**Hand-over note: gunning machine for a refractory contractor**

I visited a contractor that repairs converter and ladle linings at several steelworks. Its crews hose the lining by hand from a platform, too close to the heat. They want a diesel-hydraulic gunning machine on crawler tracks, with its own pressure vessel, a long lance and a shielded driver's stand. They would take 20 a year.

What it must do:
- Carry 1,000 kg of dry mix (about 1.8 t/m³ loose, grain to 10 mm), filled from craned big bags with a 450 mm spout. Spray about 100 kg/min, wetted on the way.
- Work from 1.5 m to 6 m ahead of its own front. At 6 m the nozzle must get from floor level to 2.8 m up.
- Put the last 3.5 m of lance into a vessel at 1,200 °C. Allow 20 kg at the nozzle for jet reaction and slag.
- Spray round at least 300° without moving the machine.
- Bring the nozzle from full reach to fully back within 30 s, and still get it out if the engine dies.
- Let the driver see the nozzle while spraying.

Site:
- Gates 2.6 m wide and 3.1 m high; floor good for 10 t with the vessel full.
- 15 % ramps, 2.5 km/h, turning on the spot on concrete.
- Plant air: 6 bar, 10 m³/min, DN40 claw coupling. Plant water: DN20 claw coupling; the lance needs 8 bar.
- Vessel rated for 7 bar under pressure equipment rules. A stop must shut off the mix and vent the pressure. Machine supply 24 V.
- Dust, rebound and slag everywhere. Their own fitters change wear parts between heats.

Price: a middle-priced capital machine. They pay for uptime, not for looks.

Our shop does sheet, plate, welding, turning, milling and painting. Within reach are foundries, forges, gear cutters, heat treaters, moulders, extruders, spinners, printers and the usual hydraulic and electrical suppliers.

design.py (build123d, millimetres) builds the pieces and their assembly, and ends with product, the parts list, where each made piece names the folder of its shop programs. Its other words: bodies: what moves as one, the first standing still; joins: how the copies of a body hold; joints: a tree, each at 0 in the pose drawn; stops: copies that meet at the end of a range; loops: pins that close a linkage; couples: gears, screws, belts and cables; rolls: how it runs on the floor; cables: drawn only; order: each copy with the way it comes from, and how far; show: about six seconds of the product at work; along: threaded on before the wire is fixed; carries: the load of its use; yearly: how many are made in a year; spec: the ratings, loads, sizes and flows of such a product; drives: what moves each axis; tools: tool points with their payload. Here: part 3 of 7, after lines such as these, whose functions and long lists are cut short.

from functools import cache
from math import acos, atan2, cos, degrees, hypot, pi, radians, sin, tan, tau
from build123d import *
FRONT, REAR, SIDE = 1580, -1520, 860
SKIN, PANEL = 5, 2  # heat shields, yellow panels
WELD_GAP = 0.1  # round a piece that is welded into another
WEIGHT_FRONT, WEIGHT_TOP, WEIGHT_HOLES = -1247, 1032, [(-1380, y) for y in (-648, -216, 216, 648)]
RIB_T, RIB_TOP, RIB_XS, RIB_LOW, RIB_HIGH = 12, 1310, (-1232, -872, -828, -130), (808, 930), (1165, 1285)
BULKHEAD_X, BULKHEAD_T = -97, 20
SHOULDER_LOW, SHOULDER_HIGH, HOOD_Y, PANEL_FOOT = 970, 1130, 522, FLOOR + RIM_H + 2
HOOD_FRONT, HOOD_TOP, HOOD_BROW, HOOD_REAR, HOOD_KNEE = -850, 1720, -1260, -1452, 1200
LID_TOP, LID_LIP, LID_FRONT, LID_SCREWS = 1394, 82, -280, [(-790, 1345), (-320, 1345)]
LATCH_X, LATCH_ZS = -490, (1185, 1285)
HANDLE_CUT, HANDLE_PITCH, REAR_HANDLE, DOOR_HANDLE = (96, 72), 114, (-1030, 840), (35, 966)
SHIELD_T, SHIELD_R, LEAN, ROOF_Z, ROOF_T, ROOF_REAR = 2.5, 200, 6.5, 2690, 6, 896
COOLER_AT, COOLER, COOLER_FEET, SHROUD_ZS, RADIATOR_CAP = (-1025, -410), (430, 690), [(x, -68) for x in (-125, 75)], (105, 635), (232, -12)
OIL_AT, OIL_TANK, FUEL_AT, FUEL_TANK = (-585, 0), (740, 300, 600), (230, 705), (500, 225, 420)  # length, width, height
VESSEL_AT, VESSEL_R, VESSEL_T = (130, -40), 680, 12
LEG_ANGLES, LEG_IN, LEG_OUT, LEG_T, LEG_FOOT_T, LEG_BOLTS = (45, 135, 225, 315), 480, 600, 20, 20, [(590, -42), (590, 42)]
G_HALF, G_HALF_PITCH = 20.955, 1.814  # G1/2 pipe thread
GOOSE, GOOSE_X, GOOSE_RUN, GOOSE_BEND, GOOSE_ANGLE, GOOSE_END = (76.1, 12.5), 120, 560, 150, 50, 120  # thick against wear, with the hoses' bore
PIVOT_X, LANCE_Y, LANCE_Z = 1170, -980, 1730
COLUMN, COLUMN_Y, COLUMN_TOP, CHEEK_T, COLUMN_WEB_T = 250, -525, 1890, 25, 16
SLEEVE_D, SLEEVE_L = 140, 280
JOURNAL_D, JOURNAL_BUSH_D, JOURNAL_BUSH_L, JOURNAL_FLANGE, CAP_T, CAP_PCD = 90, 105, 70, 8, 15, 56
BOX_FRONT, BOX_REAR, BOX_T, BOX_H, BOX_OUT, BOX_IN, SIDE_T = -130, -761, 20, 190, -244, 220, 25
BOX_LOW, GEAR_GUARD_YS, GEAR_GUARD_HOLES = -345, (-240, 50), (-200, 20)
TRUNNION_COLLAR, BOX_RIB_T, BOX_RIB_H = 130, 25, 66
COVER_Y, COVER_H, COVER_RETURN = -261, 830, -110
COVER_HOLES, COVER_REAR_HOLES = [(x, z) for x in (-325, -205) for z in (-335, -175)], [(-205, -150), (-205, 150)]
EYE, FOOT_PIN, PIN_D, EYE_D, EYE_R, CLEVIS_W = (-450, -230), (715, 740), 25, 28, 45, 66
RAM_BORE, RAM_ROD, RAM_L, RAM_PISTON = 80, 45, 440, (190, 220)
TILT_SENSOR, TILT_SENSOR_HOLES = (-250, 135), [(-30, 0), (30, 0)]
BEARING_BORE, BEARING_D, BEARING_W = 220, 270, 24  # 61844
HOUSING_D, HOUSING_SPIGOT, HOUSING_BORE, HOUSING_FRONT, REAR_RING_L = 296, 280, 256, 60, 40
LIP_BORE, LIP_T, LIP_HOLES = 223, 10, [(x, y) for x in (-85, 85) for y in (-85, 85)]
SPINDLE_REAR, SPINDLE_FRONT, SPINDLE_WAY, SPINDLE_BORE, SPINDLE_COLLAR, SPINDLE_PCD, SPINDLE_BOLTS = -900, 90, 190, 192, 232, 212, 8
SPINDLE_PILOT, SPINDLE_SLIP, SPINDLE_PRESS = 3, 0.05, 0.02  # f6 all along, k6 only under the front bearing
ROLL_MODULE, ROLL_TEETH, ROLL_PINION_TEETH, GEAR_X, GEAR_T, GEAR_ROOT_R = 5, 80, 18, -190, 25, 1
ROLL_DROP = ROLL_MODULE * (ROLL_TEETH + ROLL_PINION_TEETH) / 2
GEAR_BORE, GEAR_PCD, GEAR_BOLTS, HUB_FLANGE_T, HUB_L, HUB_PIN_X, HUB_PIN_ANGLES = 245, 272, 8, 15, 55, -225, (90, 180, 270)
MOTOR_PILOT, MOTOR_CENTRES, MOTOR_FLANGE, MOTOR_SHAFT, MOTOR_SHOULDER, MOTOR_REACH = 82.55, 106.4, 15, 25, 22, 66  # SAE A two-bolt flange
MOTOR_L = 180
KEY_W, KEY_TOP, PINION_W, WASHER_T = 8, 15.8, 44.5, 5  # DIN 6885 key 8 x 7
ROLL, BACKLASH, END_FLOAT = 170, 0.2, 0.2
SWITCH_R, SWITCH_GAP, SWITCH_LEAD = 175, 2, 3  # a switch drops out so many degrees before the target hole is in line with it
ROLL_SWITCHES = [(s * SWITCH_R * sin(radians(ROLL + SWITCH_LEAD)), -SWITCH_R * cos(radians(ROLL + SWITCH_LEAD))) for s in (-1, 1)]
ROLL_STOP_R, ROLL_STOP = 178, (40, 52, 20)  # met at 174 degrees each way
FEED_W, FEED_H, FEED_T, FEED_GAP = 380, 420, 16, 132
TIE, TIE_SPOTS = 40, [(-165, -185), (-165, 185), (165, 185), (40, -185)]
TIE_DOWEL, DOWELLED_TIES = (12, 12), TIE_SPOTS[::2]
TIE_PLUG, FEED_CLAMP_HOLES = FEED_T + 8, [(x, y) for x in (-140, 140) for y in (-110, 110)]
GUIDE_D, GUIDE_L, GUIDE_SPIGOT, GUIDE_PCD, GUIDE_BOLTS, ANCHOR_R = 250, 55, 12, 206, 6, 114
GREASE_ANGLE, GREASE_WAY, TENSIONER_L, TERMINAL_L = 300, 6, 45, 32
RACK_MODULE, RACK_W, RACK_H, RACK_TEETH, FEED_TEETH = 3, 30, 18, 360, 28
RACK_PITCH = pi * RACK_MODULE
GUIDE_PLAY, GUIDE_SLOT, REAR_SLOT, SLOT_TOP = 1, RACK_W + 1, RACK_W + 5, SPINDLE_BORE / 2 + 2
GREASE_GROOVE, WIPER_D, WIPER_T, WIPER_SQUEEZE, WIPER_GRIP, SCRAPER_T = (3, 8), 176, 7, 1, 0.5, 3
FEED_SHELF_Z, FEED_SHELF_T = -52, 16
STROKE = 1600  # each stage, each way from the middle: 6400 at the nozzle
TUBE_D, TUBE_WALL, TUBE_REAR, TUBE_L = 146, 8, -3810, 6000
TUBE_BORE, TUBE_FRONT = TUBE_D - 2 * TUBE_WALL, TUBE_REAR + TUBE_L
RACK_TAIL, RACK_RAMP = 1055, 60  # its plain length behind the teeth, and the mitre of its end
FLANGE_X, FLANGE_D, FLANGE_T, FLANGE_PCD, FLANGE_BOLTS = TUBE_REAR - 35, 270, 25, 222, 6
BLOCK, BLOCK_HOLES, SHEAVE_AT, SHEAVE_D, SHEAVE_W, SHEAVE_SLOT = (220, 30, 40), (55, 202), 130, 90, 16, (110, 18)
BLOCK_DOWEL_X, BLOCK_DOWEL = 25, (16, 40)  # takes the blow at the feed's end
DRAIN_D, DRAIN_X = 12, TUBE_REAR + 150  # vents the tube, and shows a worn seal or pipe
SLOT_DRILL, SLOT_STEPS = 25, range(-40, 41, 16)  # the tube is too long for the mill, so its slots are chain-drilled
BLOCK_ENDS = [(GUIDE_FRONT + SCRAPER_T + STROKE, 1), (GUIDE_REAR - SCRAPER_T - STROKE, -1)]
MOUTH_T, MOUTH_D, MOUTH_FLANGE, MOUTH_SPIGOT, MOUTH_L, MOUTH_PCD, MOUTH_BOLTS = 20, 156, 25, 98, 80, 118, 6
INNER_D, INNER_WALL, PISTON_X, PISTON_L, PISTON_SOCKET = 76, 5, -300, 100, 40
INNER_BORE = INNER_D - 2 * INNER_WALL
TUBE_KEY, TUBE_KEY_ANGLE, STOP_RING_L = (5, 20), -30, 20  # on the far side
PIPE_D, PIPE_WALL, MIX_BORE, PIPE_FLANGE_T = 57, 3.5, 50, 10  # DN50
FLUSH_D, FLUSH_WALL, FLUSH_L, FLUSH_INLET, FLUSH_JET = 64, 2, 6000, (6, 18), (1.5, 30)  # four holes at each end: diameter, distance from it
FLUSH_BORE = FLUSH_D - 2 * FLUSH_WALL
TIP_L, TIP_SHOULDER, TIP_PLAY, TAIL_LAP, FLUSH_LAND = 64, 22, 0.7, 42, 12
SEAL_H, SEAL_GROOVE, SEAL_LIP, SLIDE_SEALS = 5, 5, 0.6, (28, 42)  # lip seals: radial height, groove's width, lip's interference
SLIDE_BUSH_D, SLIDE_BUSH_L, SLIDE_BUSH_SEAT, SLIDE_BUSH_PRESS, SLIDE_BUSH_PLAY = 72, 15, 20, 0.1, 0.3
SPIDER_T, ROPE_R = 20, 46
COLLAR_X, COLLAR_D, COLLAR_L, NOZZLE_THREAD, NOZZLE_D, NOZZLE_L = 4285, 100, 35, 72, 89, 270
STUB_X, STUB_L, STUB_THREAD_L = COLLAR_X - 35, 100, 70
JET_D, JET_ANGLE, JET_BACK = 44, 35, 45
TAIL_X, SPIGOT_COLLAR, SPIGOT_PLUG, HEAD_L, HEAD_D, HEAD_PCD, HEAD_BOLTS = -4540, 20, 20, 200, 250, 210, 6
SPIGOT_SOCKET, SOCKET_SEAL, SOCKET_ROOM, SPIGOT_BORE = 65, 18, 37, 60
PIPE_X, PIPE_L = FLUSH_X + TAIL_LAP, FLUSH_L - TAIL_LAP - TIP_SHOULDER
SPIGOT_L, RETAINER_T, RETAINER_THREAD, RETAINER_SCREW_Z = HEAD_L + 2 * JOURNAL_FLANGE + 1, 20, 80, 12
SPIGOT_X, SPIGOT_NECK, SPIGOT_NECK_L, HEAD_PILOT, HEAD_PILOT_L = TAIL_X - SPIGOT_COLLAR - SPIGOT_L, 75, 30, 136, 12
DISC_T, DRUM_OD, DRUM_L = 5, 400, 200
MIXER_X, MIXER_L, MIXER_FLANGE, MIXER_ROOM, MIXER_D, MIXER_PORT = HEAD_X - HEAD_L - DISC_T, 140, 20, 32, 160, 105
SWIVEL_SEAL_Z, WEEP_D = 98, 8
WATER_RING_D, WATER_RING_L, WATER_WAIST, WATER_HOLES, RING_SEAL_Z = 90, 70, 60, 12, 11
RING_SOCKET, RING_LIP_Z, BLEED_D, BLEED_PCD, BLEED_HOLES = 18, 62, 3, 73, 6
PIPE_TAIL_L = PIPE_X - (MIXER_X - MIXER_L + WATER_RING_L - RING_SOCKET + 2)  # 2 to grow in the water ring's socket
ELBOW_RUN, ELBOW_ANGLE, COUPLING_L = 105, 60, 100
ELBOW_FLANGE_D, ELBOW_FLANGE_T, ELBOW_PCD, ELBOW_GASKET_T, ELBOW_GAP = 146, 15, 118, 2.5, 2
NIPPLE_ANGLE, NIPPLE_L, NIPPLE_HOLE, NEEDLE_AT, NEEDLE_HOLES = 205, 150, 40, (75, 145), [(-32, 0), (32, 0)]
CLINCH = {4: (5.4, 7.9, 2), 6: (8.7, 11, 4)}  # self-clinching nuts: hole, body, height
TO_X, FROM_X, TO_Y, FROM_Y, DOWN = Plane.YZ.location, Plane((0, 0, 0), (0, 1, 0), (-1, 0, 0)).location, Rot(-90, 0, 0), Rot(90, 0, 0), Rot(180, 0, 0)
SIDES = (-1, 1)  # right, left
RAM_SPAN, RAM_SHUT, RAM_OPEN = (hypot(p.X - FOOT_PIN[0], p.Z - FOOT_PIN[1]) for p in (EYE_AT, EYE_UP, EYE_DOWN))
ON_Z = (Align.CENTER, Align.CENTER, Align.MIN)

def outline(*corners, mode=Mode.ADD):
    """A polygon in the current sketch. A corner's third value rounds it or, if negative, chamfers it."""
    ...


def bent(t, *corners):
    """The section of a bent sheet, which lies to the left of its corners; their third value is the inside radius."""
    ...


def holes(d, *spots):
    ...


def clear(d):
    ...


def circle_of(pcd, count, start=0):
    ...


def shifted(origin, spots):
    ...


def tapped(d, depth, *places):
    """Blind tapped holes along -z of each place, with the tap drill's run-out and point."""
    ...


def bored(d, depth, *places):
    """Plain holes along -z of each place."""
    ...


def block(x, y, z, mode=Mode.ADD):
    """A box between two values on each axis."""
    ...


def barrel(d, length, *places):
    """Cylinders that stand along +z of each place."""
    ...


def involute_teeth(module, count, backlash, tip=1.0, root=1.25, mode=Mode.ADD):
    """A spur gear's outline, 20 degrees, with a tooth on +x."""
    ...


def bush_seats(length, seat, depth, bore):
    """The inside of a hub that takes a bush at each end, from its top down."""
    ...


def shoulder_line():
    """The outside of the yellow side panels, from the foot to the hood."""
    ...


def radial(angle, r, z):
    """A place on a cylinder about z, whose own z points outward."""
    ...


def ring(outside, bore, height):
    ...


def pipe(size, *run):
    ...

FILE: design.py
# ---------------------------------------------------------------- tilt

@cache
def make_box_front():
    with BuildPart() as part:
        with BuildSketch():
            outline((BOX_OUT, BOX_LOW), (90, BOX_LOW, 40), (BOX_IN, -BOX_H), (BOX_IN, BOX_H), (BOX_OUT, BOX_H))
            holes(HOUSING_SPIGOT + 0.5)
            holes(MOTOR_PILOT + 0.25, (0, -ROLL_DROP))
            holes(12, *((s * MOTOR_CENTRES / 2, -ROLL_DROP) for s in SIDES))
            holes(18, *ROLL_SWITCHES)
        extrude(amount=BOX_T)
        tapped(6, 12, *(Pos(y, BOX_LOW, BOX_T / 2) * FROM_Y for y in GEAR_GUARD_HOLES))
    return part.part

@cache
def make_box_rear():
    with BuildPart() as part:
        with BuildSketch():
            outline((BOX_OUT, -BOX_H), (BOX_IN, -BOX_H), (BOX_IN, BOX_H), (BOX_OUT, BOX_H))
            holes(HOUSING_SPIGOT + 0.5)
            holes(8, *COVER_REAR_HOLES)
        extrude(amount=BOX_T)
        tapped(6, 12, *(Pos(y, -BOX_H, BOX_T / 2) * FROM_Y for y in GEAR_GUARD_HOLES))
    return part.part


@cache
def make_box_side():
    """Carries the trunnion and the eye of the tilt cylinder."""
    x, low = EYE[0], EYE[1] - EYE_R
    with BuildPart() as part:
        with BuildSketch(Plane.XZ):
            outline((BOX_REAR, -BOX_H, 5), (x - 80, -BOX_H, 20), (x - 35, low, 35), (x + 35, low, 35), (x + 80, -BOX_H, 20), (-100, -BOX_H, 40), (80, -70, 40), (80, 70, 40), (-100, BOX_H, 40), (BOX_REAR, BOX_H, 5))
            holes(JOURNAL_D + 0.5)
            holes(EYE_D, EYE)
            holes(6, *shifted(TILT_SENSOR, TILT_SENSOR_HOLES))
        extrude(amount=SIDE_T / 2, both=True)
    return part.part


@cache
def make_box_rib():
    """Over and under the trunnion's collar. With the side plate they bear the slew drive's 12 kN m at about 120 MPa."""
    with BuildPart() as part:
        with BuildSketch():
            outline((BOX_REAR + 20, 0), (45, 0), (45, BOX_RIB_H, 15), (-220, BOX_RIB_H, 100), (BOX_REAR + 20, 15))
        extrude(amount=BOX_RIB_T / 2, both=True)
    return part.part


@cache
def make_box_tie():
    with BuildPart() as part:
        Box(BOX_FRONT - BOX_REAR - 2 * BOX_T, 20, 50, align=(Align.MIN, Align.CENTER, Align.CENTER))
    return part.part


@cache
def make_roll_stop():
    """A screw's head on the roll gear meets it, should a limit switch fail."""
    with BuildPart() as part:
        Box(*ROLL_STOP, align=(Align.MAX, Align.MAX, Align.CENTER))
    return part.part


def gear_guard_screws():
    return [Pos(x, y, z - SHIELD_T) * DOWN for x, z in ((BOX_FRONT - BOX_T / 2, BOX_LOW), (BOX_REAR + BOX_T / 2, -BOX_H)) for y in GEAR_GUARD_HOLES]


@cache
def make_gear_guard():
    """Closes the drive box from below, where a hand could reach the roll gears."""
    right, left = GEAR_GUARD_YS
    with BuildPart() as part:
        with BuildSketch(Plane.XZ.offset(-left)):
            bent(SHIELD_T, (BOX_FRONT - 1, BOX_LOW), (-250, BOX_LOW, 5), (-330, -BOX_H, 5), (BOX_REAR + 1, -BOX_H))
        extrude(amount=left - right)
        bored(clear(6), SHIELD_T, *gear_guard_screws())
    return part.part


@cache
def make_cover_bracket():
    with BuildPart() as part:
        with BuildSketch(Plane.XZ):
            outline((-355, -362, 15), (BOX_FRONT - 10, -362, 5), (BOX_FRONT - 10, -110, 5), (-355, -110, 15))
            holes(12, *COVER_HOLES)
        extrude(amount=(BOX_OUT - COVER_Y - SKIN) / 2, both=True)
    return part.part


def bearing_housing(length, stock):
    """Its spigot, under z = 0, is welded into a plate of the drive box; both bearing seats are then bored in line, out of stock left on the diameter."""
    seat, bore = length - BEARING_W, (BEARING_D - stock) / 2
    with BuildPart() as part:
        with BuildSketch(Plane.XZ):
            outline((HOUSING_BORE / 2, LIP_T - BOX_T), (LIP_BORE / 2, LIP_T - BOX_T), (LIP_BORE / 2, -BOX_T, -1), (HOUSING_SPIGOT / 2, -BOX_T, -1), (HOUSING_SPIGOT / 2, 0), (HOUSING_D / 2, 0),
                    (HOUSING_D / 2, length, -4), (bore, length, -1 - stock / 2), (bore, seat), (HOUSING_BORE / 2, seat))
        revolve(axis=Axis.Z)
        bored(clear(5), LIP_T, *(Pos(x, y, LIP_T - BOX_T) for x, y in LIP_HOLES))
    return part.part


@cache
def make_front_housing(stock=0):
    return bearing_housing(HOUSING_FRONT - BOX_FRONT, stock)


@cache
def make_rear_housing(stock=0):
    return bearing_housing(REAR_RING_L, stock)


def trunnion_stations():
    """From the lance axis: the trunnion's outer end, the side plate's inner face, the collar's face, the inner end."""
    sleeve = COLUMN_Y - LANCE_Y - SLEEVE_L / 2
    return BOX_IN - 12, BOX_IN + SIDE_T, sleeve - JOURNAL_FLANGE - 0.5, sleeve + SLEEVE_L + JOURNAL_FLANGE + 0.5


@cache
def make_trunnion():
    start, plate, collar, end = trunnion_stations()
    journal = JOURNAL_D / 2 - 0.15
    with BuildPart() as part:
        with BuildSketch(Plane.XZ):
            outline((0, start), (JOURNAL_D / 2, start, -2), (JOURNAL_D / 2, plate), (TRUNNION_COLLAR / 2, plate), (TRUNNION_COLLAR / 2, collar), (journal, collar), (journal, end, -2), (0, end))
        revolve(axis=Axis.Z)
        tapped(12, 24, *(Pos(x, y, end) for x, y in circle_of(CAP_PCD, 3)))
    return part.part


@cache
def make_trunnion_cap():
    with BuildPart() as part:
        with BuildSketch():
            Circle(62)
            holes(clear(12), *circle_of(CAP_PCD, 3))
        extrude(amount=CAP_T)
    return part.part


def clevis(place):
    """A fork round the origin of place, whose root lies toward its +z."""
    with BuildPart() as fork:
        with BuildSketch(Plane.XZ):
            outline((-30, -30, 29), (30, -30, 29), (30, 80), (-30, 80))
            holes(PIN_D)
        extrude(amount=CLEVIS_W / 2, both=True)
        block((-31, 31), (-SIDE_T / 2 - 0.5, SIDE_T / 2 + 0.5), (-31, 60), Mode.SUBTRACT)
    add(place * fork.part)


@cache
def make_tilt_cylinder_barrel():
    shut, opened = RAM_PISTON[0] + RAM_SHUT - RAM_SPAN, RAM_PISTON[1] + RAM_OPEN - RAM_SPAN
    with BuildPart() as part:
        with BuildSketch(Plane.XZ):
            outline((0, 75), (48, 75, -4), (48, RAM_L, -4), (RAM_ROD / 2 + 0.1, RAM_L), (RAM_ROD / 2 + 0.1, opened), (RAM_BORE / 2, opened), (RAM_BORE / 2, shut), (0, shut))
        revolve(axis=Axis.Z)
        clevis(Pos())
        block((-95, -44), (-30, 30), (110, 220))  # load-holding valve
    return part.part


@cache
def make_tilt_cylinder_rod():
    with BuildPart() as part:
        barrel(RAM_BORE - 0.2, RAM_PISTON[1] - RAM_PISTON[0], Pos(0, 0, RAM_PISTON[0]))
        barrel(RAM_ROD, RAM_SPAN - 70 - RAM_PISTON[1], Pos(0, 0, RAM_PISTON[1]))
        clevis(Pos(0, 0, RAM_SPAN) * DOWN)
    return part.part


@cache
def make_cylinder_pin():
    r, end = PIN_D / 2 - 0.03, -CLEVIS_W - 0.5
    with BuildPart() as part:
        with BuildSketch(Plane.XZ):
            outline((0, end), (r, end, -1), (r, 0), (17, 0), (17, 6, -1), (0, 6))
        revolve(axis=Axis.Z)
        tapped(8, 18, Pos(0, 0, end) * DOWN)
    return part.part


@cache
def make_end_washer():
    return ring(36, clear(8), WASHER_T)


@cache
def make_drive_cover():
    front, rear = BOX_FRONT + SKIN, BOX_REAR - SKIN
    with BuildPart() as part:
        with BuildSketch():
            bent(SKIN, (rear, COVER_RETURN), (rear, COVER_Y, 5), (front, COVER_Y, 5), (front, COVER_RETURN))
        extrude(amount=COVER_H / 2, both=True)
        bored(HOUSING_D + 16, front - rear, Pos(front, 0, 0) * TO_X)
        bored(clear(12), SKIN, *(Pos(x, COVER_Y, z) * FROM_Y for x, z in COVER_HOLES))
        bored(clear(8), SKIN, *(Pos(rear, y, z) * FROM_X for y, z in COVER_REAR_HOLES))
    return part.part


@cache
def make_inclinometer():
    with BuildPart() as part:
        block((-38, 38), (-20, 20), (0, 6))
        block((-20, 20), (-20, 20), (6, 28))
        bored(clear(6), 6, *(Pos(x, y, 6) for x, y in TILT_SENSOR_HOLES))
    return part.part


@cache
def make_proximity_switch():
    with BuildPart() as part:
        barrel(18, 55, Pos())
        barrel(12, 10, Pos(0, 0, 55))
    return part.part


@cache
def make_switch_nut():
    """Locks a switch at its set gap."""
    with BuildPart() as part:
        with BuildSketch():
            RegularPolygon(12, 6, major_radius=False)
            holes(18)
        extrude(amount=4)
    return part.part


# ---------------------------------------------------------------- roll and feed

@cache
def make_roll_bearing_outer():
    with BuildPart() as part:
        with BuildSketch(Plane.XZ):
            outline((125, 0), (BEARING_D / 2, 0, -1), (BEARING_D / 2, BEARING_W, -1), (125, BEARING_W), (125, 17), (130, 17), (130, 7), (125, 7))
        revolve(axis=Axis.Z)
    return part.part


@cache
def make_roll_bearing_inner():
    """With the row of balls."""
    with BuildPart() as part:
        with BuildSketch(Plane.XZ):
            outline((BEARING_BORE / 2, 0, -1), (118, 0), (118, 7.05), (129.95, 7.05), (129.95, 16.95), (118, 16.95), (118, BEARING_W), (BEARING_BORE / 2, BEARING_W, -1))
        revolve(axis=Axis.Z)
    return part.part


def spindle_seats(stock=0):
    """The ground length, from the rear end's chamfer to the relief at the collar."""
    collar, slip, press = HOUSING_FRONT - SPINDLE_REAR, (BEARING_BORE - SPINDLE_SLIP + stock) / 2, (BEARING_BORE + SPINDLE_PRESS + stock) / 2
    return [(slip, 1 + stock / 2), (slip, collar - BEARING_W - 4), (press, collar - BEARING_W - 2), (press, collar - 3)]


@cache
def make_roll_spindle(stock=0):
    length, collar = SPINDLE_FRONT + SPINDLE_PILOT - SPINDLE_REAR, HOUSING_FRONT - SPINDLE_REAR
    with BuildPart() as part:
        with BuildSketch(Plane.XZ):
            outline((SPINDLE_BORE / 2, 0, -0.5), ((BEARING_BORE - SPINDLE_SLIP) / 2 - 1, 0), *spindle_seats(stock), (BEARING_BORE / 2 - 0.5, collar - 3), (BEARING_BORE / 2 - 0.5, collar),
                    (SPINDLE_COLLAR / 2, collar), (SPINDLE_COLLAR / 2, length, -0.5), (SPINDLE_WAY / 2, length),
                    (SPINDLE_WAY / 2, GUIDE_SPIGOT + 2), (SPINDLE_BORE / 2, GUIDE_SPIGOT + 2))
        revolve(axis=Axis.Z)
        tapped(10, 24, *(Pos(x, y, length) for x, y in circle_of(SPINDLE_PCD, SPINDLE_BOLTS)))
        tapped(8, 17, *(Pos(x, y, 0) * DOWN for x, y in circle_of(GUIDE_PCD, GUIDE_BOLTS, 30)))
        bored(12.2, 20, *(radial(a, BEARING_BORE / 2, HUB_PIN_X - SPINDLE_REAR) for a in HUB_PIN_ANGLES))
    return part.part


@cache
def make_spindle_sleeve():
    """Between the rear guide and the inner ring of the rear bearing; faced at assembly to give the end float."""
    with BuildPart() as part:
        with BuildSketch(Plane.XZ):
            length = BOX_REAR - REAR_RING_L - SPINDLE_REAR - END_FLOAT
            outline((BEARING_BORE / 2 + 0.1, 0, -1), (SPINDLE_COLLAR / 2 + 1, 0), (SPINDLE_COLLAR / 2 + 1, length), (BEARING_BORE / 2 + 0.1, length, -1))
        revolve(axis=Axis.Z)
    return part.part


@cache
def make_roll_gear(blank=False):
    """Its teeth alone are induction-hardened, and its bore is ground after. The large hole is the target of both limit switches: it reaches one at each end of the roll."""
    with BuildPart() as part:
        with BuildSketch() as wheel:
            Circle(ROLL_MODULE * (ROLL_TEETH + 2) / 2) if blank else involute_teeth(ROLL_MODULE, ROLL_TEETH, BACKLASH)
            if not blank:
                fillet([v for v in wheel.vertices() if hypot(v.X, v.Y) < ROLL_MODULE * ROLL_TEETH / 2], GEAR_ROOT_R)
            holes(GEAR_BORE - 3 * blank)
            holes(10, *circle_of(GEAR_PCD, GEAR_BOLTS))
            holes(26, (0, -SWITCH_R))
            holes(12, (-ROLL_STOP_R, 0))
        extrude(amount=GEAR_T)
    return part.part


@cache
def make_gear_hub():
    """z = 0 where the gear lies."""
    bore, spigot = BEARING_BORE / 2 + 0.02, GEAR_BORE / 2 - 0.04
    with BuildPart() as part:
        with BuildSketch(Plane.XZ):
            outline((bore, -HUB_L, -1), (125, -HUB_L, -1), (125, -HUB_FLANGE_T), (146, -HUB_FLANGE_T), (146, 0), (spigot, 0), (spigot, GEAR_T - 2, -1), (bore, GEAR_T - 2, -1))
        revolve(axis=Axis.Z)
        bored(clear(10), HUB_FLANGE_T, *(Pos(x, y, 0) for x, y in circle_of(GEAR_PCD, GEAR_BOLTS)))
        bored(12, 20, *(radial(a, 125, HUB_PIN_X - GEAR_X) for a in HUB_PIN_ANGLES))
    return part.part


def pinion(module, count, blank):
    with BuildPart() as part:
        with BuildSketch():
            Circle(module * (count + 2) / 2) if blank else involute_teeth(module, count, BACKLASH)
            holes(MOTOR_SHAFT)
            if not blank:
                Rectangle(KEY_TOP, KEY_W, align=(Align.MIN, Align.CENTER), mode=Mode.SUBTRACT)
        extrude(amount=PINION_W)
    return part.part


@cache
def make_roll_pinion(blank=False):
    return pinion(ROLL_MODULE, ROLL_PINION_TEETH, blank)


@cache
def make_feed_pinion(blank=False):
    return pinion(RACK_MODULE, FEED_TEETH, blank)


@cache
def make_orbital_motor_case():
    with BuildPart() as part:
        with BuildSketch():
            SlotOverall(MOTOR_CENTRES + 23, 44)
            Circle(46)
            holes(clear(12), *((s * MOTOR_CENTRES / 2, 0) for s in SIDES))
        extrude(amount=-MOTOR_FLANGE)
        with BuildSketch(Plane.XY.offset(-MOTOR_FLANGE)):
            SlotOverall(116, 84, rotation=90)
        extrude(amount=MOTOR_FLANGE - MOTOR_L)
        fillet(part.edges().group_by(Axis.Z)[0], 14)
        barrel(MOTOR_PILOT - 0.05, 6, Pos())
        bored(G_HALF, 18, Pos(0, 0, -MOTOR_L) * DOWN)
        with BuildSketch(Plane.XZ):
            outline((0, 6), (17.6, 6), (17.6, -39.9), (25.1, -39.9), (25.1, -60.1), (0, -60.1))
        revolve(axis=Axis.Z, mode=Mode.SUBTRACT)
    return part.part


@cache
def make_orbital_motor_shaft():
    with BuildPart() as part:
        with BuildSketch(Plane.XZ):
            outline((0, -60), (25, -60), (25, -40), (17.5, -40), (17.5, MOTOR_SHOULDER), (MOTOR_SHAFT / 2 - 0.01, MOTOR_SHOULDER), (MOTOR_SHAFT / 2 - 0.01, MOTOR_REACH, -1), (0, MOTOR_REACH))
        revolve(axis=Axis.Z)
        block((8, KEY_TOP - 0.3), (0.02 - KEY_W / 2, KEY_W / 2 - 0.02), (MOTOR_SHOULDER + 5, MOTOR_REACH - 5))
        tapped(8, 18, Pos(0, 0, MOTOR_REACH))
    return part.part


@cache
def make_feed_box_rear(bored_out=True):
    """Its recess centres the feed box on the spindle. Each tie has a 4 mm fillet all round and a plug weld from behind; the small holes clamp it to be milled."""
    with BuildPart() as part:
        with BuildSketch():
            RectangleRounded(FEED_W, FEED_H, 8)
            holes(SPINDLE_BORE)
            holes(clear(10), *circle_of(SPINDLE_PCD, SPINDLE_BOLTS))
            holes(TIE_PLUG, *TIE_SPOTS)
            holes(9, *FEED_CLAMP_HOLES)
        extrude(amount=FEED_T)
        if bored_out:
            bored(SPINDLE_COLLAR + 0.05, SPINDLE_PILOT, DOWN)
    return part.part


def feed_dowels():
    return shifted(TIE_DOWEL, DOWELLED_TIES)


@cache
def make_feed_box_front(bored_out=True):
    """Dowelled to the ties, and bored for the guide in line with the spindle's recess."""
    with BuildPart() as part:
        with BuildSketch():
            RectangleRounded(FEED_W, FEED_H, 8)
            holes(SPINDLE_BORE if bored_out else SPINDLE_BORE - 3)
            holes(8, *circle_of(GUIDE_PCD, GUIDE_BOLTS, 30))
            holes(clear(16), *TIE_SPOTS)
            holes(8.02, *feed_dowels())
        extrude(amount=FEED_T)
    return part.part


@cache
def make_feed_box_tie():
    with BuildPart() as part:
        with BuildSketch():
            RectangleRounded(TIE, TIE, 5)
        extrude(amount=FEED_GAP)
        tapped(16, 24, Pos(0, 0, FEED_GAP))
        bored(8, 15, Pos(*TIE_DOWEL, FEED_GAP))
        bored(16, TIE, Pos(TIE / 2, 0, FEED_GAP / 2) * TO_X)
    return part.part


def dowel(d, length):
    with BuildPart() as part:
        Cylinder(d / 2, length, align=ON_Z)
        chamfer(part.edges().filter_by(GeomType.CIRCLE), 1)
    return part.part


@cache
def make_feed_box_dowel():
    return dowel(8, 24)


@cache
def make_feed_shelf(bored_out=True):
    with BuildPart() as part:
        with BuildSketch():
            outline((-FEED_GAP / 2, -58), (FEED_GAP / 2 - 0.5, -58), (FEED_GAP / 2 - 0.5, 56, 5), (-FEED_GAP / 2, 56))
            holes(MOTOR_PILOT if bored_out else MOTOR_PILOT - 3)
            holes(12, *((s * MOTOR_CENTRES / 2, 0) for s in SIDES))
        extrude(amount=FEED_SHELF_T)
    return part.part


@cache
def make_feed_cover():
    """Its short leg guards the pinion."""
    side, top = TIE_SPOTS[1][0] - TIE / 2 - SKIN, TIE_SPOTS[1][1] + TIE / 2 + SKIN
    with BuildPart() as part:
        with BuildSketch(Plane.YZ):
            bent(SKIN, (1 - side, FEED_SHELF_Z + FEED_SHELF_T + 2), (1 - side, top, 5), (side, top, 5), (side, -top))
        extrude(amount=FEED_GAP / 2 - 6, both=True)
        bored(clear(16), SKIN, *(Pos(0, side, z) * FROM_Y for _, z in TIE_SPOTS[:2]))
    return part.part


def guide_nipple():
    return radial(GREASE_ANGLE, GUIDE_D / 2, GUIDE_L / 2)


def guide(slot):
    """The outer tube slides in it, with a grease groove behind a felt wiper; the rack lies in its slot over the whole stroke."""
    bore, recess = (TUBE_D + GUIDE_PLAY) / 2, GUIDE_L - WIPER_T + WIPER_SQUEEZE
    with BuildPart() as part:
        with BuildSketch(Plane.XZ):
            outline((bore, -GUIDE_SPIGOT, -1), (SPINDLE_BORE / 2 - 0.05, -GUIDE_SPIGOT, -1), (SPINDLE_BORE / 2 - 0.05, 0), (GUIDE_D / 2, 0), (GUIDE_D / 2, GUIDE_L, -3),
                    (WIPER_D / 2, GUIDE_L), (WIPER_D / 2, recess), (bore, recess, -0.5))
            with Locations((bore, GUIDE_L / 2)):
                Rectangle(*GREASE_GROOVE, mode=Mode.SUBTRACT)
        revolve(axis=Axis.Z)
        if slot:
            block((0, SLOT_TOP), (-slot / 2, slot / 2), (-GUIDE_SPIGOT, GUIDE_L), Mode.SUBTRACT)
        bored(clear(8), GUIDE_L, *(Pos(x, y, GUIDE_L) for x, y in circle_of(GUIDE_PCD, GUIDE_BOLTS, 30)))
        tapped(8, 15, Pos(ANCHOR_R, 0, GUIDE_L))
        bored(8, 10, guide_nipple())
        bored(GREASE_WAY, GUIDE_D / 2 - bore + 1, guide_nipple())
    return part.part


@cache
def make_lance_guide():
    """At the front: its slot takes the roll torque from the rack."""
    return guide(GUIDE_SLOT)


@cache
def make_rear_guide():
    """Its wider slot only passes the rack, so the two guides need no clocking."""
    return guide(REAR_SLOT)


@cache
def make_guide_wiper():
    """Its ends bear on the rack's flanks. Aramid felt"""
    with BuildPart() as part:
        with BuildSketch():
            Circle(WIPER_D / 2)
            holes(TUBE_D - 2 * WIPER_GRIP)
            Rectangle(WIPER_D, RACK_W - WIPER_GRIP, align=(Align.MIN, Align.CENTER), mode=Mode.SUBTRACT)
        extrude(amount=WIPER_T / 2, both=True)
    return part.part


@cache
def make_guide_scraper():
    """Knocks rebound off the tube, holds the wiper in and closes the guide's slot round the rack."""
    with BuildPart() as part:
        with BuildSketch():
            Circle(GUIDE_D / 2 - 3)
            holes(TUBE_D + GUIDE_PLAY + 1.5)
            RectangleRounded(TUBE_D / 2 + RACK_H + 1.5, REAR_SLOT, 1.5, align=(Align.MIN, Align.CENTER), mode=Mode.SUBTRACT)
            holes(clear(8), *circle_of(GUIDE_PCD, GUIDE_BOLTS, 30))
            with Locations((GUIDE_D / 2, 0)):
                SlotOverall(2 * (GUIDE_D / 2 - ANCHOR_R) + 16, 16, mode=Mode.SUBTRACT)
        extrude(amount=SCRAPER_T)
    return part.part


# ---------------------------------------------------------------- lance

def sheave_xs():
    return [end + way * SHEAVE_AT for end, way in BLOCK_ENDS]


def sheave_slots():
    return [Pos(x + step, TUBE_D / 2, 0) * TO_Y for x in sheave_xs() for step in SLOT_STEPS]


def block_dowel_holes():
    return [Pos(end + way * BLOCK_DOWEL_X, TUBE_D / 2, 0) * TO_Y for end, way in BLOCK_ENDS]


@cache
def make_outer_tube():
    """Cylinder tube 146 x 130, sold honed inside and ground outside. It slides in grease, so it is not painted."""
    with BuildPart() as part:
        with BuildSketch(Plane.YZ.offset(TUBE_REAR)):
            Circle(TUBE_D / 2)
            holes(TUBE_BORE)
        extrude(amount=TUBE_L)
        bored(SLOT_DRILL, 2 * TUBE_WALL, *sheave_slots())
        bored(BLOCK_DOWEL[0], 2 * TUBE_WALL, *block_dowel_holes())
        bored(DRAIN_D, 2 * TUBE_WALL, Pos(DRAIN_X, 0, -TUBE_D / 2) * DOWN)
        bored(8, 2 * TUBE_WALL, *(Pos(end + way * x, TUBE_D / 2, 0) * TO_Y for end, way in BLOCK_ENDS for x in BLOCK_HOLES))
    return part.part


@cache
def make_tail_tube():
    return ring(TUBE_D, TUBE_BORE, 2 * FLANGE_X - PIPE_FLANGE_T - TUBE_REAR - TAIL_X)


@cache
def make_lance_flange():
    socket = TUBE_REAR - FLANGE_X
    with BuildPart() as part:
        with BuildSketch(Plane.XZ):
            outline((TUBE_BORE / 2, 0), (FLANGE_D / 2, 0, -2), (FLANGE_D / 2, FLANGE_T, -2), (88, FLANGE_T), (88, socket + 20, -3), (TUBE_D / 2 + 0.2, socket + 20, -1), (TUBE_D / 2 + 0.2, socket), (TUBE_BORE / 2, socket))
        revolve(axis=Axis.Z)
        bored(clear(16), FLANGE_T, *(Pos(x, y, FLANGE_T) for x, y in circle_of(FLANGE_PCD, FLANGE_BOLTS, 30)))
    return part.part


@cache
def make_rack():
    """Its plain tail never leaves the rear guide, and runs out on a ramp where the tube's bending is least. Its welds fill the wedges between it and the tube, go round the ramp's tip, and are ground flush."""
    root = RACK_PITCH / 2 + BACKLASH - 2.5 * RACK_MODULE * tan(radians(20))
    with BuildPart() as part:
        with BuildSketch():
            outline((-RACK_TAIL, 0), (RACK_TEETH * RACK_PITCH, 0), (RACK_TEETH * RACK_PITCH, RACK_H), (RACK_H * tan(radians(RACK_RAMP)) - RACK_TAIL, RACK_H))
            with Locations(*(((k + 0.5) * RACK_PITCH, RACK_H - 2.25 * RACK_MODULE) for k in range(RACK_TEETH))):
                flare = root / 2 + 8 * tan(radians(20))
                Polygon((-root / 2, 0), (root / 2, 0), (flare, 8), (-flare, 8), align=None, mode=Mode.SUBTRACT)
        extrude(amount=RACK_W / 2, both=True)
    return part.part


def pin_set_screw():
    return Pos(SHEAVE_AT, BLOCK[1], (BLOCK[2] + SHEAVE_SLOT[1]) / 4) * TO_Y


@cache
def make_sheave_block():
    """Its end at x = 0 is the stop of the feed."""
    with BuildPart() as part:
        Box(*BLOCK, align=(Align.MIN, Align.MIN, Align.CENTER))
        with BuildSketch(Plane.XZ):
            with Locations((SHEAVE_AT, 0)):
                SlotOverall(*SHEAVE_SLOT)
        extrude(amount=-BLOCK[1], mode=Mode.SUBTRACT)
        bored(10, BLOCK[2], Pos(SHEAVE_AT, BLOCK[1] / 2, BLOCK[2] / 2))
        bored(clear(8), BLOCK[1], *(Pos(x, BLOCK[1], 0) * TO_Y for x in BLOCK_HOLES))
        bored(BLOCK_DOWEL[0], BLOCK[1], Pos(BLOCK_DOWEL_X, BLOCK[1], 0) * TO_Y)
        bored(5, BLOCK[1] / 2, pin_set_screw())
    return part.part


@cache
def make_rope_sheave():
    r, end = SHEAVE_D / 2, SHEAVE_W / 2 + 0.7
    with BuildPart() as part:
        with BuildSketch(Plane.XZ):
            outline((5.04, -end), (r, -end, -1), (r, -3), (r - 5.5, -3), (r - 5.5, 3), (r, 3), (r, end, -1), (5.04, end))
        revolve(axis=Axis.Z)
    return part.part


@cache
def make_sheave_pin():
    return dowel(10, BLOCK[2])


@cache
def make_block_dowel():
    return dowel(*BLOCK_DOWEL)


@cache
def make_rope_terminal():
    with BuildPart() as part:
        barrel(8, 12, DOWN)
        barrel(11, TERMINAL_L, Pos())
    return part.part


@cache
def make_rope_tensioner():
    with BuildPart() as part:
        barrel(8, 12, DOWN)
        with BuildSketch():
            RegularPolygon(6, 6, major_radius=False, rotation=30)
        extrude(amount=TENSIONER_L)
    return part.part


@cache
def make_mouth_ring():
    with BuildPart() as part:
        with BuildSketch():
            Circle(TUBE_D / 2)
            holes(MOUTH_SPIGOT + 0.3)
            holes(8, *circle_of(MOUTH_PCD, MOUTH_BOLTS))
        extrude(amount=MOUTH_T)
    return part.part


def mouth_keyway():
    return TUBE_KEY[1] + 1, INNER_D / 2 + TUBE_KEY[0] + 1


@cache
def make_mouth_collar(slotted=True):
    """Guides and scrapes the inner tube, with play for its heat, and rolls it by its key."""
    bore = INNER_D / 2 + 0.6
    with BuildPart() as part:
        with BuildSketch(Plane.XZ):
            outline((bore, -MOUTH_L, -0.5), (MOUTH_SPIGOT / 2, -MOUTH_L, -0.5), (MOUTH_SPIGOT / 2, 0), (MOUTH_D / 2, 0), (MOUTH_D / 2, MOUTH_FLANGE, -3), (bore, MOUTH_FLANGE))
        revolve(axis=Axis.Z)
        if slotted:
            width, top = mouth_keyway()
            block((0, top), (-width / 2, width / 2), (-MOUTH_L, MOUTH_FLANGE), Mode.SUBTRACT)
        bored(clear(8), MOUTH_FLANGE, *(Pos(x, y, MOUTH_FLANGE) for x, y in circle_of(MOUTH_PCD, MOUTH_BOLTS, -TUBE_KEY_ANGLE)))
    return part.part


@cache
def make_inner_tube():
    """A wear part, cooled from within by the wet mix and the flush water. No seal runs in its bore. Seamless ferritic steel 1.4016, which keeps its strength when hot.
    Key, stop ring and stub are of the same steel, so they grow alike; they are TIG-welded with preheat, and the whole is annealed at 780 C, pickled and straightened."""
    return ring(INNER_D, INNER_BORE, STUB_X - PISTON_X - PISTON_L + PISTON_SOCKET)


@cache
def make_tube_key():
    """TIG-welded to the inner tube all along both edges, so the tube cools it. The seams fill the wedges under it 3 deep and are dressed flush. It fills the collar's keyway over the whole stroke."""
    length = 2 * STROKE + MOUTH_L + MOUTH_FLANGE
    with BuildPart() as part:
        Box(*TUBE_KEY, length, align=(Align.MIN, Align.CENTER, Align.MIN))
    return part.part


def seal_grooves(rod, *zs):
    """Inside grooves for lip seals on a rod of this diameter, in the current half section."""
    with Locations(*((rod / 2, z) for z in zs)):
        Rectangle(SEAL_H, SEAL_GROOVE, align=(Align.MIN, Align.CENTER), mode=Mode.SUBTRACT)


@cache
def make_inner_slide():
    """Carries the inner tube's end and the telescope's seals. It stays 800 or more inside the outer tube, and the seals run in clean water on the flush pipe."""
    r, bore, socket, floor = TUBE_BORE / 2 - 0.25, INNER_BORE / 2, INNER_D / 2 + 0.06, PISTON_L - PISTON_SOCKET
    with BuildPart() as part:
        with BuildSketch(Plane.XZ):
            outline((SLIDE_BUSH_D / 2, 0, -1), (r, 0, -2), (r, PISTON_L, -2), (socket, PISTON_L, -1), (socket, floor), (bore, floor), (bore, SLIDE_BUSH_SEAT, -1), (SLIDE_BUSH_D / 2, SLIDE_BUSH_SEAT))
            seal_grooves(FLUSH_D, *SLIDE_SEALS)
        revolve(axis=Axis.Z)
        tapped(8, 15, Pos(ROPE_R, 0, PISTON_L), Pos(ROPE_R, 0, 0) * DOWN)
    return part.part


@cache
def make_slide_bush():
    """Carries the flush pipe in the inner slide and keeps it centred in the seals. It is captive between the pipe's tip and spider, and is renewed with the pipe."""
    bore, seat = (FLUSH_D + SLIDE_BUSH_PLAY) / 2, (SLIDE_BUSH_D + SLIDE_BUSH_PRESS) / 2
    with BuildPart() as part:
        with BuildSketch(Plane.XZ):
            outline((bore, 0, -0.5), (seat, 0, -0.5), (seat, SLIDE_BUSH_L, -0.5), (bore, SLIDE_BUSH_L, -0.5))
        revolve(axis=Axis.Z)
    return part.part


@cache
def make_stop_ring():
    with BuildPart() as part:
        with BuildSketch(Plane.XZ):
            outline((INNER_D / 2 + 0.15, 0, -0.5), (41.5, 0), (41.5, STOP_RING_L), (INNER_D / 2 + 0.15, STOP_RING_L, -0.5))
        revolve(axis=Axis.Z)
    return part.part


@cache
def make_feed_pipe():
    """A wear part: with the lance flange unbolted it draws out rearward, with its ends, the flush pipe, flange and spider."""
    return ring(PIPE_D, PIPE_D - 2 * PIPE_WALL, PIPE_L)


def flush_holes():
    return [(d, radial(a, FLUSH_D / 2, z)) for d, z in (FLUSH_INLET, (FLUSH_JET[0], FLUSH_L - FLUSH_JET[1])) for a in range(0, 360, 90)]


@cache
def make_flush_pipe():
    """Rod tube, sold hard-chromed, over the feed pipe. About 4 L/min of the mixing water run forward between the two and out of its jets; they keep the mix out of the inner tube's gap, which takes in 1.6 L/min as the lance is drawn back."""
    with BuildPart() as part:
        add(ring(FLUSH_D, FLUSH_BORE, FLUSH_L))
        for d, place in flush_holes():
            bored(d, 2 * FLUSH_WALL, place)
    return part.part


@cache
def make_pipe_tip():
    """Its edge scrapes the inner tube's bore into the stream; the flush water passes round it and wets that bore."""
    r, land = (INNER_BORE - TIP_PLAY) / 2, FLUSH_BORE / 2 - WELD_GAP
    with BuildPart() as part:
        with BuildSketch(Plane.XZ):
            outline((MIX_BORE / 2, 0), (PIPE_D / 2, 0), (PIPE_D / 2, TIP_SHOULDER - FLUSH_LAND - 3), (land, TIP_SHOULDER - FLUSH_LAND), (land, TIP_SHOULDER), (FLUSH_D / 2, TIP_SHOULDER),
                    (FLUSH_D / 2, TIP_SHOULDER + 8), (r, TIP_SHOULDER + 12), (r, TIP_L, -0.4), (r - 1.2, TIP_L), (MIX_BORE / 2, TIP_L - 14))
        revolve(axis=Axis.Z)
    return part.part

@cache
def make_pipe_tail():
    """Closes the flush pipe's rear end, lines the swivel, and turns in the water ring's socket."""
    r, land = PIPE_D / 2, FLUSH_BORE / 2 - WELD_GAP
    with BuildPart() as part:
        with BuildSketch(Plane.XZ):
            outline((MIX_BORE / 2, 0), (r, 0), (r, TAIL_LAP - FLUSH_LAND - 2), (land, TAIL_LAP - FLUSH_LAND), (land, TAIL_LAP + 5), (r, TAIL_LAP + 8), (r, PIPE_TAIL_L, -1), (MIX_BORE / 2 + 1.5, PIPE_TAIL_L), (MIX_BORE / 2, PIPE_TAIL_L - 10))
        revolve(axis=Axis.Z)
    return part.part


@cache
def make_lip_seal(rod):
    """For a rod of this diameter; its lip faces +z."""
    root, lip = rod / 2 + SEAL_H, rod / 2 - SEAL_LIP
    with BuildPart() as part:
        with BuildSketch(Plane.XZ):
            outline((root, -2), (rod / 2 + 1, -2), (lip, 1), (lip, 2), (root, 2))
        revolve(axis=Axis.Z)
    return part.part


@cache
def make_pipe_flange():
    """Holds the flush pipe, clamped between the lance flanges."""
    with BuildPart() as part:
        with BuildSketch():
            Circle(FLANGE_D / 2 - 3)
            holes(FLUSH_D + 2 * WELD_GAP)
            holes(clear(16), *circle_of(FLANGE_PCD, FLANGE_BOLTS, 30))
            holes(16, (0, -52), (0, 52))
        extrude(amount=PIPE_FLANGE_T)
    return part.part


@cache
def make_pipe_spider():
    """Its notch passes the rear rope and its sheave."""
    with BuildPart() as part:
        with BuildSketch():
            Circle(TUBE_BORE / 2 - 0.5)
            holes(FLUSH_D + 2 * WELD_GAP)
            with Locations((ROPE_R + 20, 0)):
                RectangleRounded(51, 22, 4, mode=Mode.SUBTRACT)
        extrude(amount=SPIDER_T)
    return part.part


@cache
def make_nozzle_stub():
    """M72 x 2, butt-welded on the inner tube and no thicker, so the tube draws out through the mouth collar."""
    r, neck = NOZZLE_THREAD / 2, STUB_L - STUB_THREAD_L
    with BuildPart() as part:
        with BuildSketch(Plane.XZ):
            outline((INNER_BORE / 2, 0), (INNER_D / 2, 0), (INNER_D / 2, neck - 15), (r, neck - 10), (r, neck - 5), (r - 1.5, neck - 5), (r - 1.5, neck), (r, neck), (r, STUB_L, -1.5), (MIX_BORE / 2, STUB_L), (MIX_BORE / 2, 60), (INNER_BORE / 2, 15))
        revolve(axis=Axis.Z)
    return part.part


@cache
def make_nozzle_collar(bore=NOZZLE_THREAD):
    """Lock nut M72 x 2: it holds the nozzle with its jet in line with the roll's zero."""
    lead = (NOZZLE_THREAD - bore) / 2 + 1
    with BuildPart() as part:
        with BuildSketch(Plane.XZ):
            outline((bore / 2, 0, -lead), (COLLAR_D / 2, 0, -5), (COLLAR_D / 2, COLLAR_L, -2), (bore / 2, COLLAR_L, -lead))
        revolve(axis=Axis.Z)
        bored(8, 7, radial(0, COLLAR_D / 2, COLLAR_L / 2))  # for a hook spanner
    return part.part


@cache
def make_nozzle(opened=True):
    """Throws the jet to one side, so that rolling the lance sweeps it round the lining."""
    with BuildPart() as part:
        with BuildSketch(Plane.XZ):
            outline((NOZZLE_THREAD / 2, 0), (NOZZLE_D / 2, 0, -2), (NOZZLE_D / 2, NOZZLE_L, -5), (0, NOZZLE_L), (0, NOZZLE_L - 28), (MIX_BORE / 2, NOZZLE_L - 28), (MIX_BORE / 2, 38),
                    (NOZZLE_THREAD / 2 - 1.08, 38), (NOZZLE_THREAD / 2 - 1.08, 32), (NOZZLE_THREAD / 2, 32))
        revolve(axis=Axis.Z)
        if opened:
            with Locations(Pos(0, 0, NOZZLE_L - JET_BACK) * Rot(0, JET_ANGLE, 0)):
                Cylinder(JET_D / 2, 100, align=ON_Z, mode=Mode.SUBTRACT)
    return part.part


@cache
def make_swivel_spigot():
    """Hard-chromed on its neck and journal. Flush water runs through it, round the pipe's tail, to the room in its socket."""
    journal, collar, thread_r, neck = JOURNAL_D / 2 - 0.1, SPIGOT_L + SPIGOT_COLLAR, RETAINER_THREAD / 2, -RETAINER_T - SPIGOT_NECK_L
    mouth, socket = collar + SPIGOT_PLUG, FLUSH_D / 2 + 0.15
    floor = mouth - SPIGOT_SOCKET
    with BuildPart() as part:
        with BuildSketch(Plane.XZ):
            outline((SPIGOT_BORE / 2, neck, -1), (SPIGOT_NECK / 2 - 1.5, neck), (SPIGOT_NECK / 2, neck + 4), (SPIGOT_NECK / 2, -RETAINER_T), (thread_r, -RETAINER_T, -1.5), (thread_r, -5), (thread_r - 1.5, -5), (thread_r - 1.5, 0),
                    (journal, 0, -1), (journal, SPIGOT_L), (TUBE_D / 2, SPIGOT_L), (TUBE_D / 2, collar), (TUBE_BORE / 2 - 0.2, collar), (TUBE_BORE / 2 - 0.2, mouth, -1),
                    (socket + 4, mouth), (socket, mouth - 9), (socket, floor), (SPIGOT_BORE / 2, floor))
            seal_grooves(FLUSH_D, mouth - SOCKET_SEAL)
            with Locations((FLUSH_D / 2, floor + 3)):
                Rectangle(2, SOCKET_ROOM - 3, align=Align.MIN, mode=Mode.SUBTRACT)
        revolve(axis=Axis.Z)
    return part.part


@cache
def make_swivel_head():
    """Hangs still by its hoses while the lance rolls in it. The room between its bushes is packed with grease; its pilot centres the mixing body."""
    end = HEAD_L / 2
    with BuildPart() as part:
        with BuildSketch(Plane.XZ):
            outline((63, -end), (63, -end - HEAD_PILOT_L), (HEAD_PILOT / 2 - 0.04, -end - HEAD_PILOT_L, -1), (HEAD_PILOT / 2 - 0.04, -end),
                    (HEAD_D / 2, -end), (HEAD_D / 2, 45 - end), (TUBE_D / 2 + 4, end), *bush_seats(HEAD_L, JOURNAL_BUSH_D, JOURNAL_BUSH_L + 2, 98))
        revolve(axis=Axis.Z)
        tapped(12, 23, *(Pos(x, y, -end) * DOWN for x, y in circle_of(HEAD_PCD, HEAD_BOLTS)))
    return part.part


@cache
def make_swivel_retainer(bore=RETAINER_THREAD):
    """Ring nut M80 x 2, tight on the spigot's shoulder and locked by a set screw."""
    lead = (RETAINER_THREAD - bore) / 2 + 0.5
    with BuildPart() as part:
        with BuildSketch(Plane.XZ):
            outline((bore / 2, 0, -lead), (62, 0, -1), (62, RETAINER_T, -1), (bore / 2, RETAINER_T, -lead))
        revolve(axis=Axis.Z)
        bored(8, 64 - bore / 2, radial(0, 62, RETAINER_SCREW_Z))
        bored(7, 7, radial(180, 62, RETAINER_SCREW_Z))  # for a hook spanner
    return part.part


@cache
def make_tail_disc():
    with BuildPart() as part:
        with BuildSketch():
            Circle(DRUM_OD / 2 - SHIELD_T - WELD_GAP)
            holes(140)
            holes(clear(12), *circle_of(HEAD_PCD, HEAD_BOLTS))
            holes(5, *shifted(NEEDLE_AT, NEEDLE_HOLES))
        extrude(amount=DISC_T)
    return part.part


@cache
def make_tail_drum():
    """Guards the mixing body and guides the water hose."""
    with BuildPart() as part:
        add(ring(DRUM_OD, DRUM_OD - 2 * SHIELD_T, DRUM_L))
        bored(NIPPLE_HOLE, 20, radial(NIPPLE_ANGLE, DRUM_OD / 2, DRUM_L - DISC_T - MIXER_PORT))
    return part.part


def elbow_holes():
    return circle_of(ELBOW_PCD, 4, 45)


def elbow_plate(t):
    with BuildPart() as part:
        with BuildSketch():
            Circle(ELBOW_FLANGE_D / 2)
            holes(GOOSE[0] - 2 * GOOSE[1])
            holes(clear(12), *elbow_holes())
        extrude(amount=t)
    return part.part


@cache
def make_elbow_flange():
    """The tail elbow unbolts by it, to be cleared or renewed."""
    return elbow_plate(ELBOW_FLANGE_T)


@cache
def make_elbow_gasket():
    return elbow_plate(ELBOW_GASKET_T)


@cache
def make_mixing_body():
    """z = 0 at the elbow's end. Its seal runs in clean water on the spigot's neck; what passes it leaves by the weep hole and not by the bushes."""
    room, neck = MIXER_L - MIXER_ROOM, SPIGOT_NECK / 2 + 0.4
    with BuildPart() as part:
        with BuildSketch(Plane.XZ):
            outline((WATER_RING_D / 2, 0, -1.5), (MIXER_D / 2, 0, -6), (MIXER_D / 2, MIXER_L - MIXER_FLANGE), (HEAD_D / 2, MIXER_L - MIXER_FLANGE, -1), (HEAD_D / 2, MIXER_L), (HEAD_PILOT / 2, MIXER_L, -1), (HEAD_PILOT / 2, room),
                    (neck, room, -1.5), (neck, WATER_RING_L), (WATER_RING_D / 2, WATER_RING_L))
            seal_grooves(SPIGOT_NECK, SWIVEL_SEAL_Z)
        revolve(axis=Axis.Z)
        bored(clear(12), MIXER_FLANGE, *(Pos(x, y, MIXER_L) for x, y in circle_of(HEAD_PCD, HEAD_BOLTS)))
        bored(G_HALF, 40, radial(NIPPLE_ANGLE, MIXER_D / 2, MIXER_L - MIXER_PORT))
        bored(WEEP_D, 14, radial(270, MIXER_D / 2, room + WEEP_D / 2 + 1))
        tapped(12, 22, *(p * DOWN for p in at_each(Pos(), elbow_holes())))
    return part.part


@cache
def make_water_ring():
    """Clamped on the mixing body's shoulder by the elbow's gasket. Water runs round its waist and sprays into the mix through twelve holes; six more bleed the flush water forward, behind the lip in its socket."""
    r, waist, middle, socket = WATER_RING_D / 2 - 0.05, WATER_WAIST / 2, WATER_RING_L / 2, PIPE_D / 2 + 0.8
    with BuildPart() as part:
        with BuildSketch(Plane.XZ):
            outline((MIX_BORE / 2, 0), (r, 0, -1), (r, middle - 10), (waist, middle - 10), (waist, middle + 10), (r, middle + 10), (r, WATER_RING_L, -1), (socket, WATER_RING_L, -1.5),
                    (socket, WATER_RING_L - RING_SOCKET), (MIX_BORE / 2, WATER_RING_L - RING_SOCKET))
            seal_grooves(PIPE_D, RING_LIP_Z)
            with Locations((WATER_RING_D / 2 - 2.5, RING_SEAL_Z)):
                Rectangle(5, 4, align=(Align.MIN, Align.CENTER), mode=Mode.SUBTRACT)
        revolve(axis=Axis.Z)
        bored(2, 8, *(radial(360 * k / WATER_HOLES, waist, middle) for k in range(WATER_HOLES)))
        bored(BLEED_D, middle - 10, *at_each(Pos(), circle_of(BLEED_PCD, BLEED_HOLES), WATER_RING_L))
    return part.part


@cache
def make_o_ring(bore):
    with BuildPart() as part:
        Torus(bore / 2 + 1.5, 1.5)
    return part.part


@cache
def make_tail_elbow():
    return pipe(GOOSE, ELBOW_RUN, GOOSE_BEND, ELBOW_ANGLE, ELBOW_RUN)


@cache
def make_water_nipple():
    with BuildPart() as part:
        barrel(G_HALF, 16, DOWN)
        barrel(27, NIPPLE_L - 22, Pos())
        with BuildSketch(Plane.XY.offset(NIPPLE_L - 22)):
            RegularPolygon(24, 6, major_radius=False)
        extrude(amount=44)
        bored(12, NIPPLE_L + 16, Pos(0, 0, NIPPLE_L))
    return part.part


@cache
def make_needle_valve():
    with BuildPart() as part:
        block((-42, 42), (-20, 20), (0, 7))
        block((-22, 22), (-22, 30), (7, 75))
        barrel(56, 70, Pos(0, 10, 75))
        bored(clear(5), 7, *(Pos(x, y, 7) for x, y in NEEDLE_HOLES))
    return part.part


# ---------------------------------------------------------------- bodywork

def latch_cut(spot):
    """The opening of a paddle latch and the holes of its two screws, in the current sketch."""
    with Locations(spot):
        RectangleRounded(*HANDLE_CUT, 6, mode=Mode.SUBTRACT)
    holes(clear(4), *shifted(spot, latch_holes()))


def latch_holes():
    return [(s * HANDLE_PITCH / 2, 0) for s in SIDES]


@cache
def make_left_rear_panel():
    foot, knee, neck = shoulder_line()
    with BuildPart() as part:
        with BuildSketch(Plane.YZ.offset(WEIGHT_FRONT + 2)):
            bent(PANEL, foot, knee, (neck[0] + 2, neck[1] - 2 * (neck[1] - knee[1]) / (knee[0] - neck[0])))
        extrude(amount=HOOD_FRONT - WEIGHT_FRONT - 4)
        with BuildSketch(Plane.XZ.offset(-SIDE)):
            with Locations(REAR_HANDLE):
                RectangleRounded(*HANDLE_CUT, 6)
        extrude(amount=PANEL, mode=Mode.SUBTRACT)
        bored(CLINCH[4][0], PANEL, *(Pos(REAR_HANDLE[0] + s * HANDLE_PITCH / 2, SIDE, REAR_HANDLE[1]) * TO_Y for s in SIDES))
        bored(clear(6), PANEL, *(Pos(x, SIDE, z) * TO_Y for x in RIB_XS[:2] for z in RIB_LOW))
    return part.part


@cache
def make_left_mid_panel():
    with BuildPart() as part:
        with BuildSketch(Plane.YZ.offset(HOOD_FRONT + 2)):
            bent(PANEL, *shoulder_line(), (HOOD_Y, LID_TOP - PANEL - 4))
        extrude(amount=BULKHEAD_X - BULKHEAD_T / 2 - HOOD_FRONT - 4)
        with BuildSketch(Plane.XZ.offset(-SIDE)):
            with Locations((-508, 765)):
                SlotOverall(440, 18)
            with Locations((-175, 850)):
                SlotOverall(170, 5, rotation=90)
        extrude(amount=PANEL, mode=Mode.SUBTRACT)
        bored(clear(6), PANEL, *(Pos(x, y, z) * TO_Y for x in RIB_XS[2:] for y, z in ((SIDE, RIB_LOW[0]), (HOOD_Y, RIB_HIGH[1]))))
        bored(CLINCH[4][0], PANEL, *(Pos(x, HOOD_Y, z) * TO_Y for x, z in [*LID_SCREWS, *((LATCH_X, z) for z in LATCH_ZS)]))
    return part.part


@cache
def make_left_bay_lid():
    with BuildPart() as part:
        with BuildSketch(Plane.YZ.offset(HOOD_FRONT + 2)):
            bent(PANEL, (HOOD_Y + PANEL, LID_TOP - LID_LIP), (HOOD_Y + PANEL, LID_TOP, 3), (1, LID_TOP))
        extrude(amount=LID_FRONT - HOOD_FRONT - 2)
        bored(140, PANEL, Pos(*OIL_AT, LID_TOP))  # to reach the oil cap
        bored(90, PANEL, Pos(COOLER_AT[0] + RADIATOR_CAP[0], -COOLER_AT[1] - RADIATOR_CAP[1], LID_TOP))  # and the radiator's
        bored(2 * LEG_OUT + 30, PANEL, Pos(VESSEL_AT[0], -VESSEL_AT[1], LID_TOP))
        bored(clear(4), PANEL, *(Pos(x, HOOD_Y + PANEL, z) * TO_Y for x, z in LID_SCREWS))
    return part.part


def other_hand(left):
    with BuildPart() as part:
        add(left)
        mirror(about=Plane.XZ, mode=Mode.REPLACE)
    return part.part


@cache
def make_right_rear_panel():
    return other_hand(make_left_rear_panel())


@cache
def make_right_mid_panel():
    return other_hand(make_left_mid_panel())
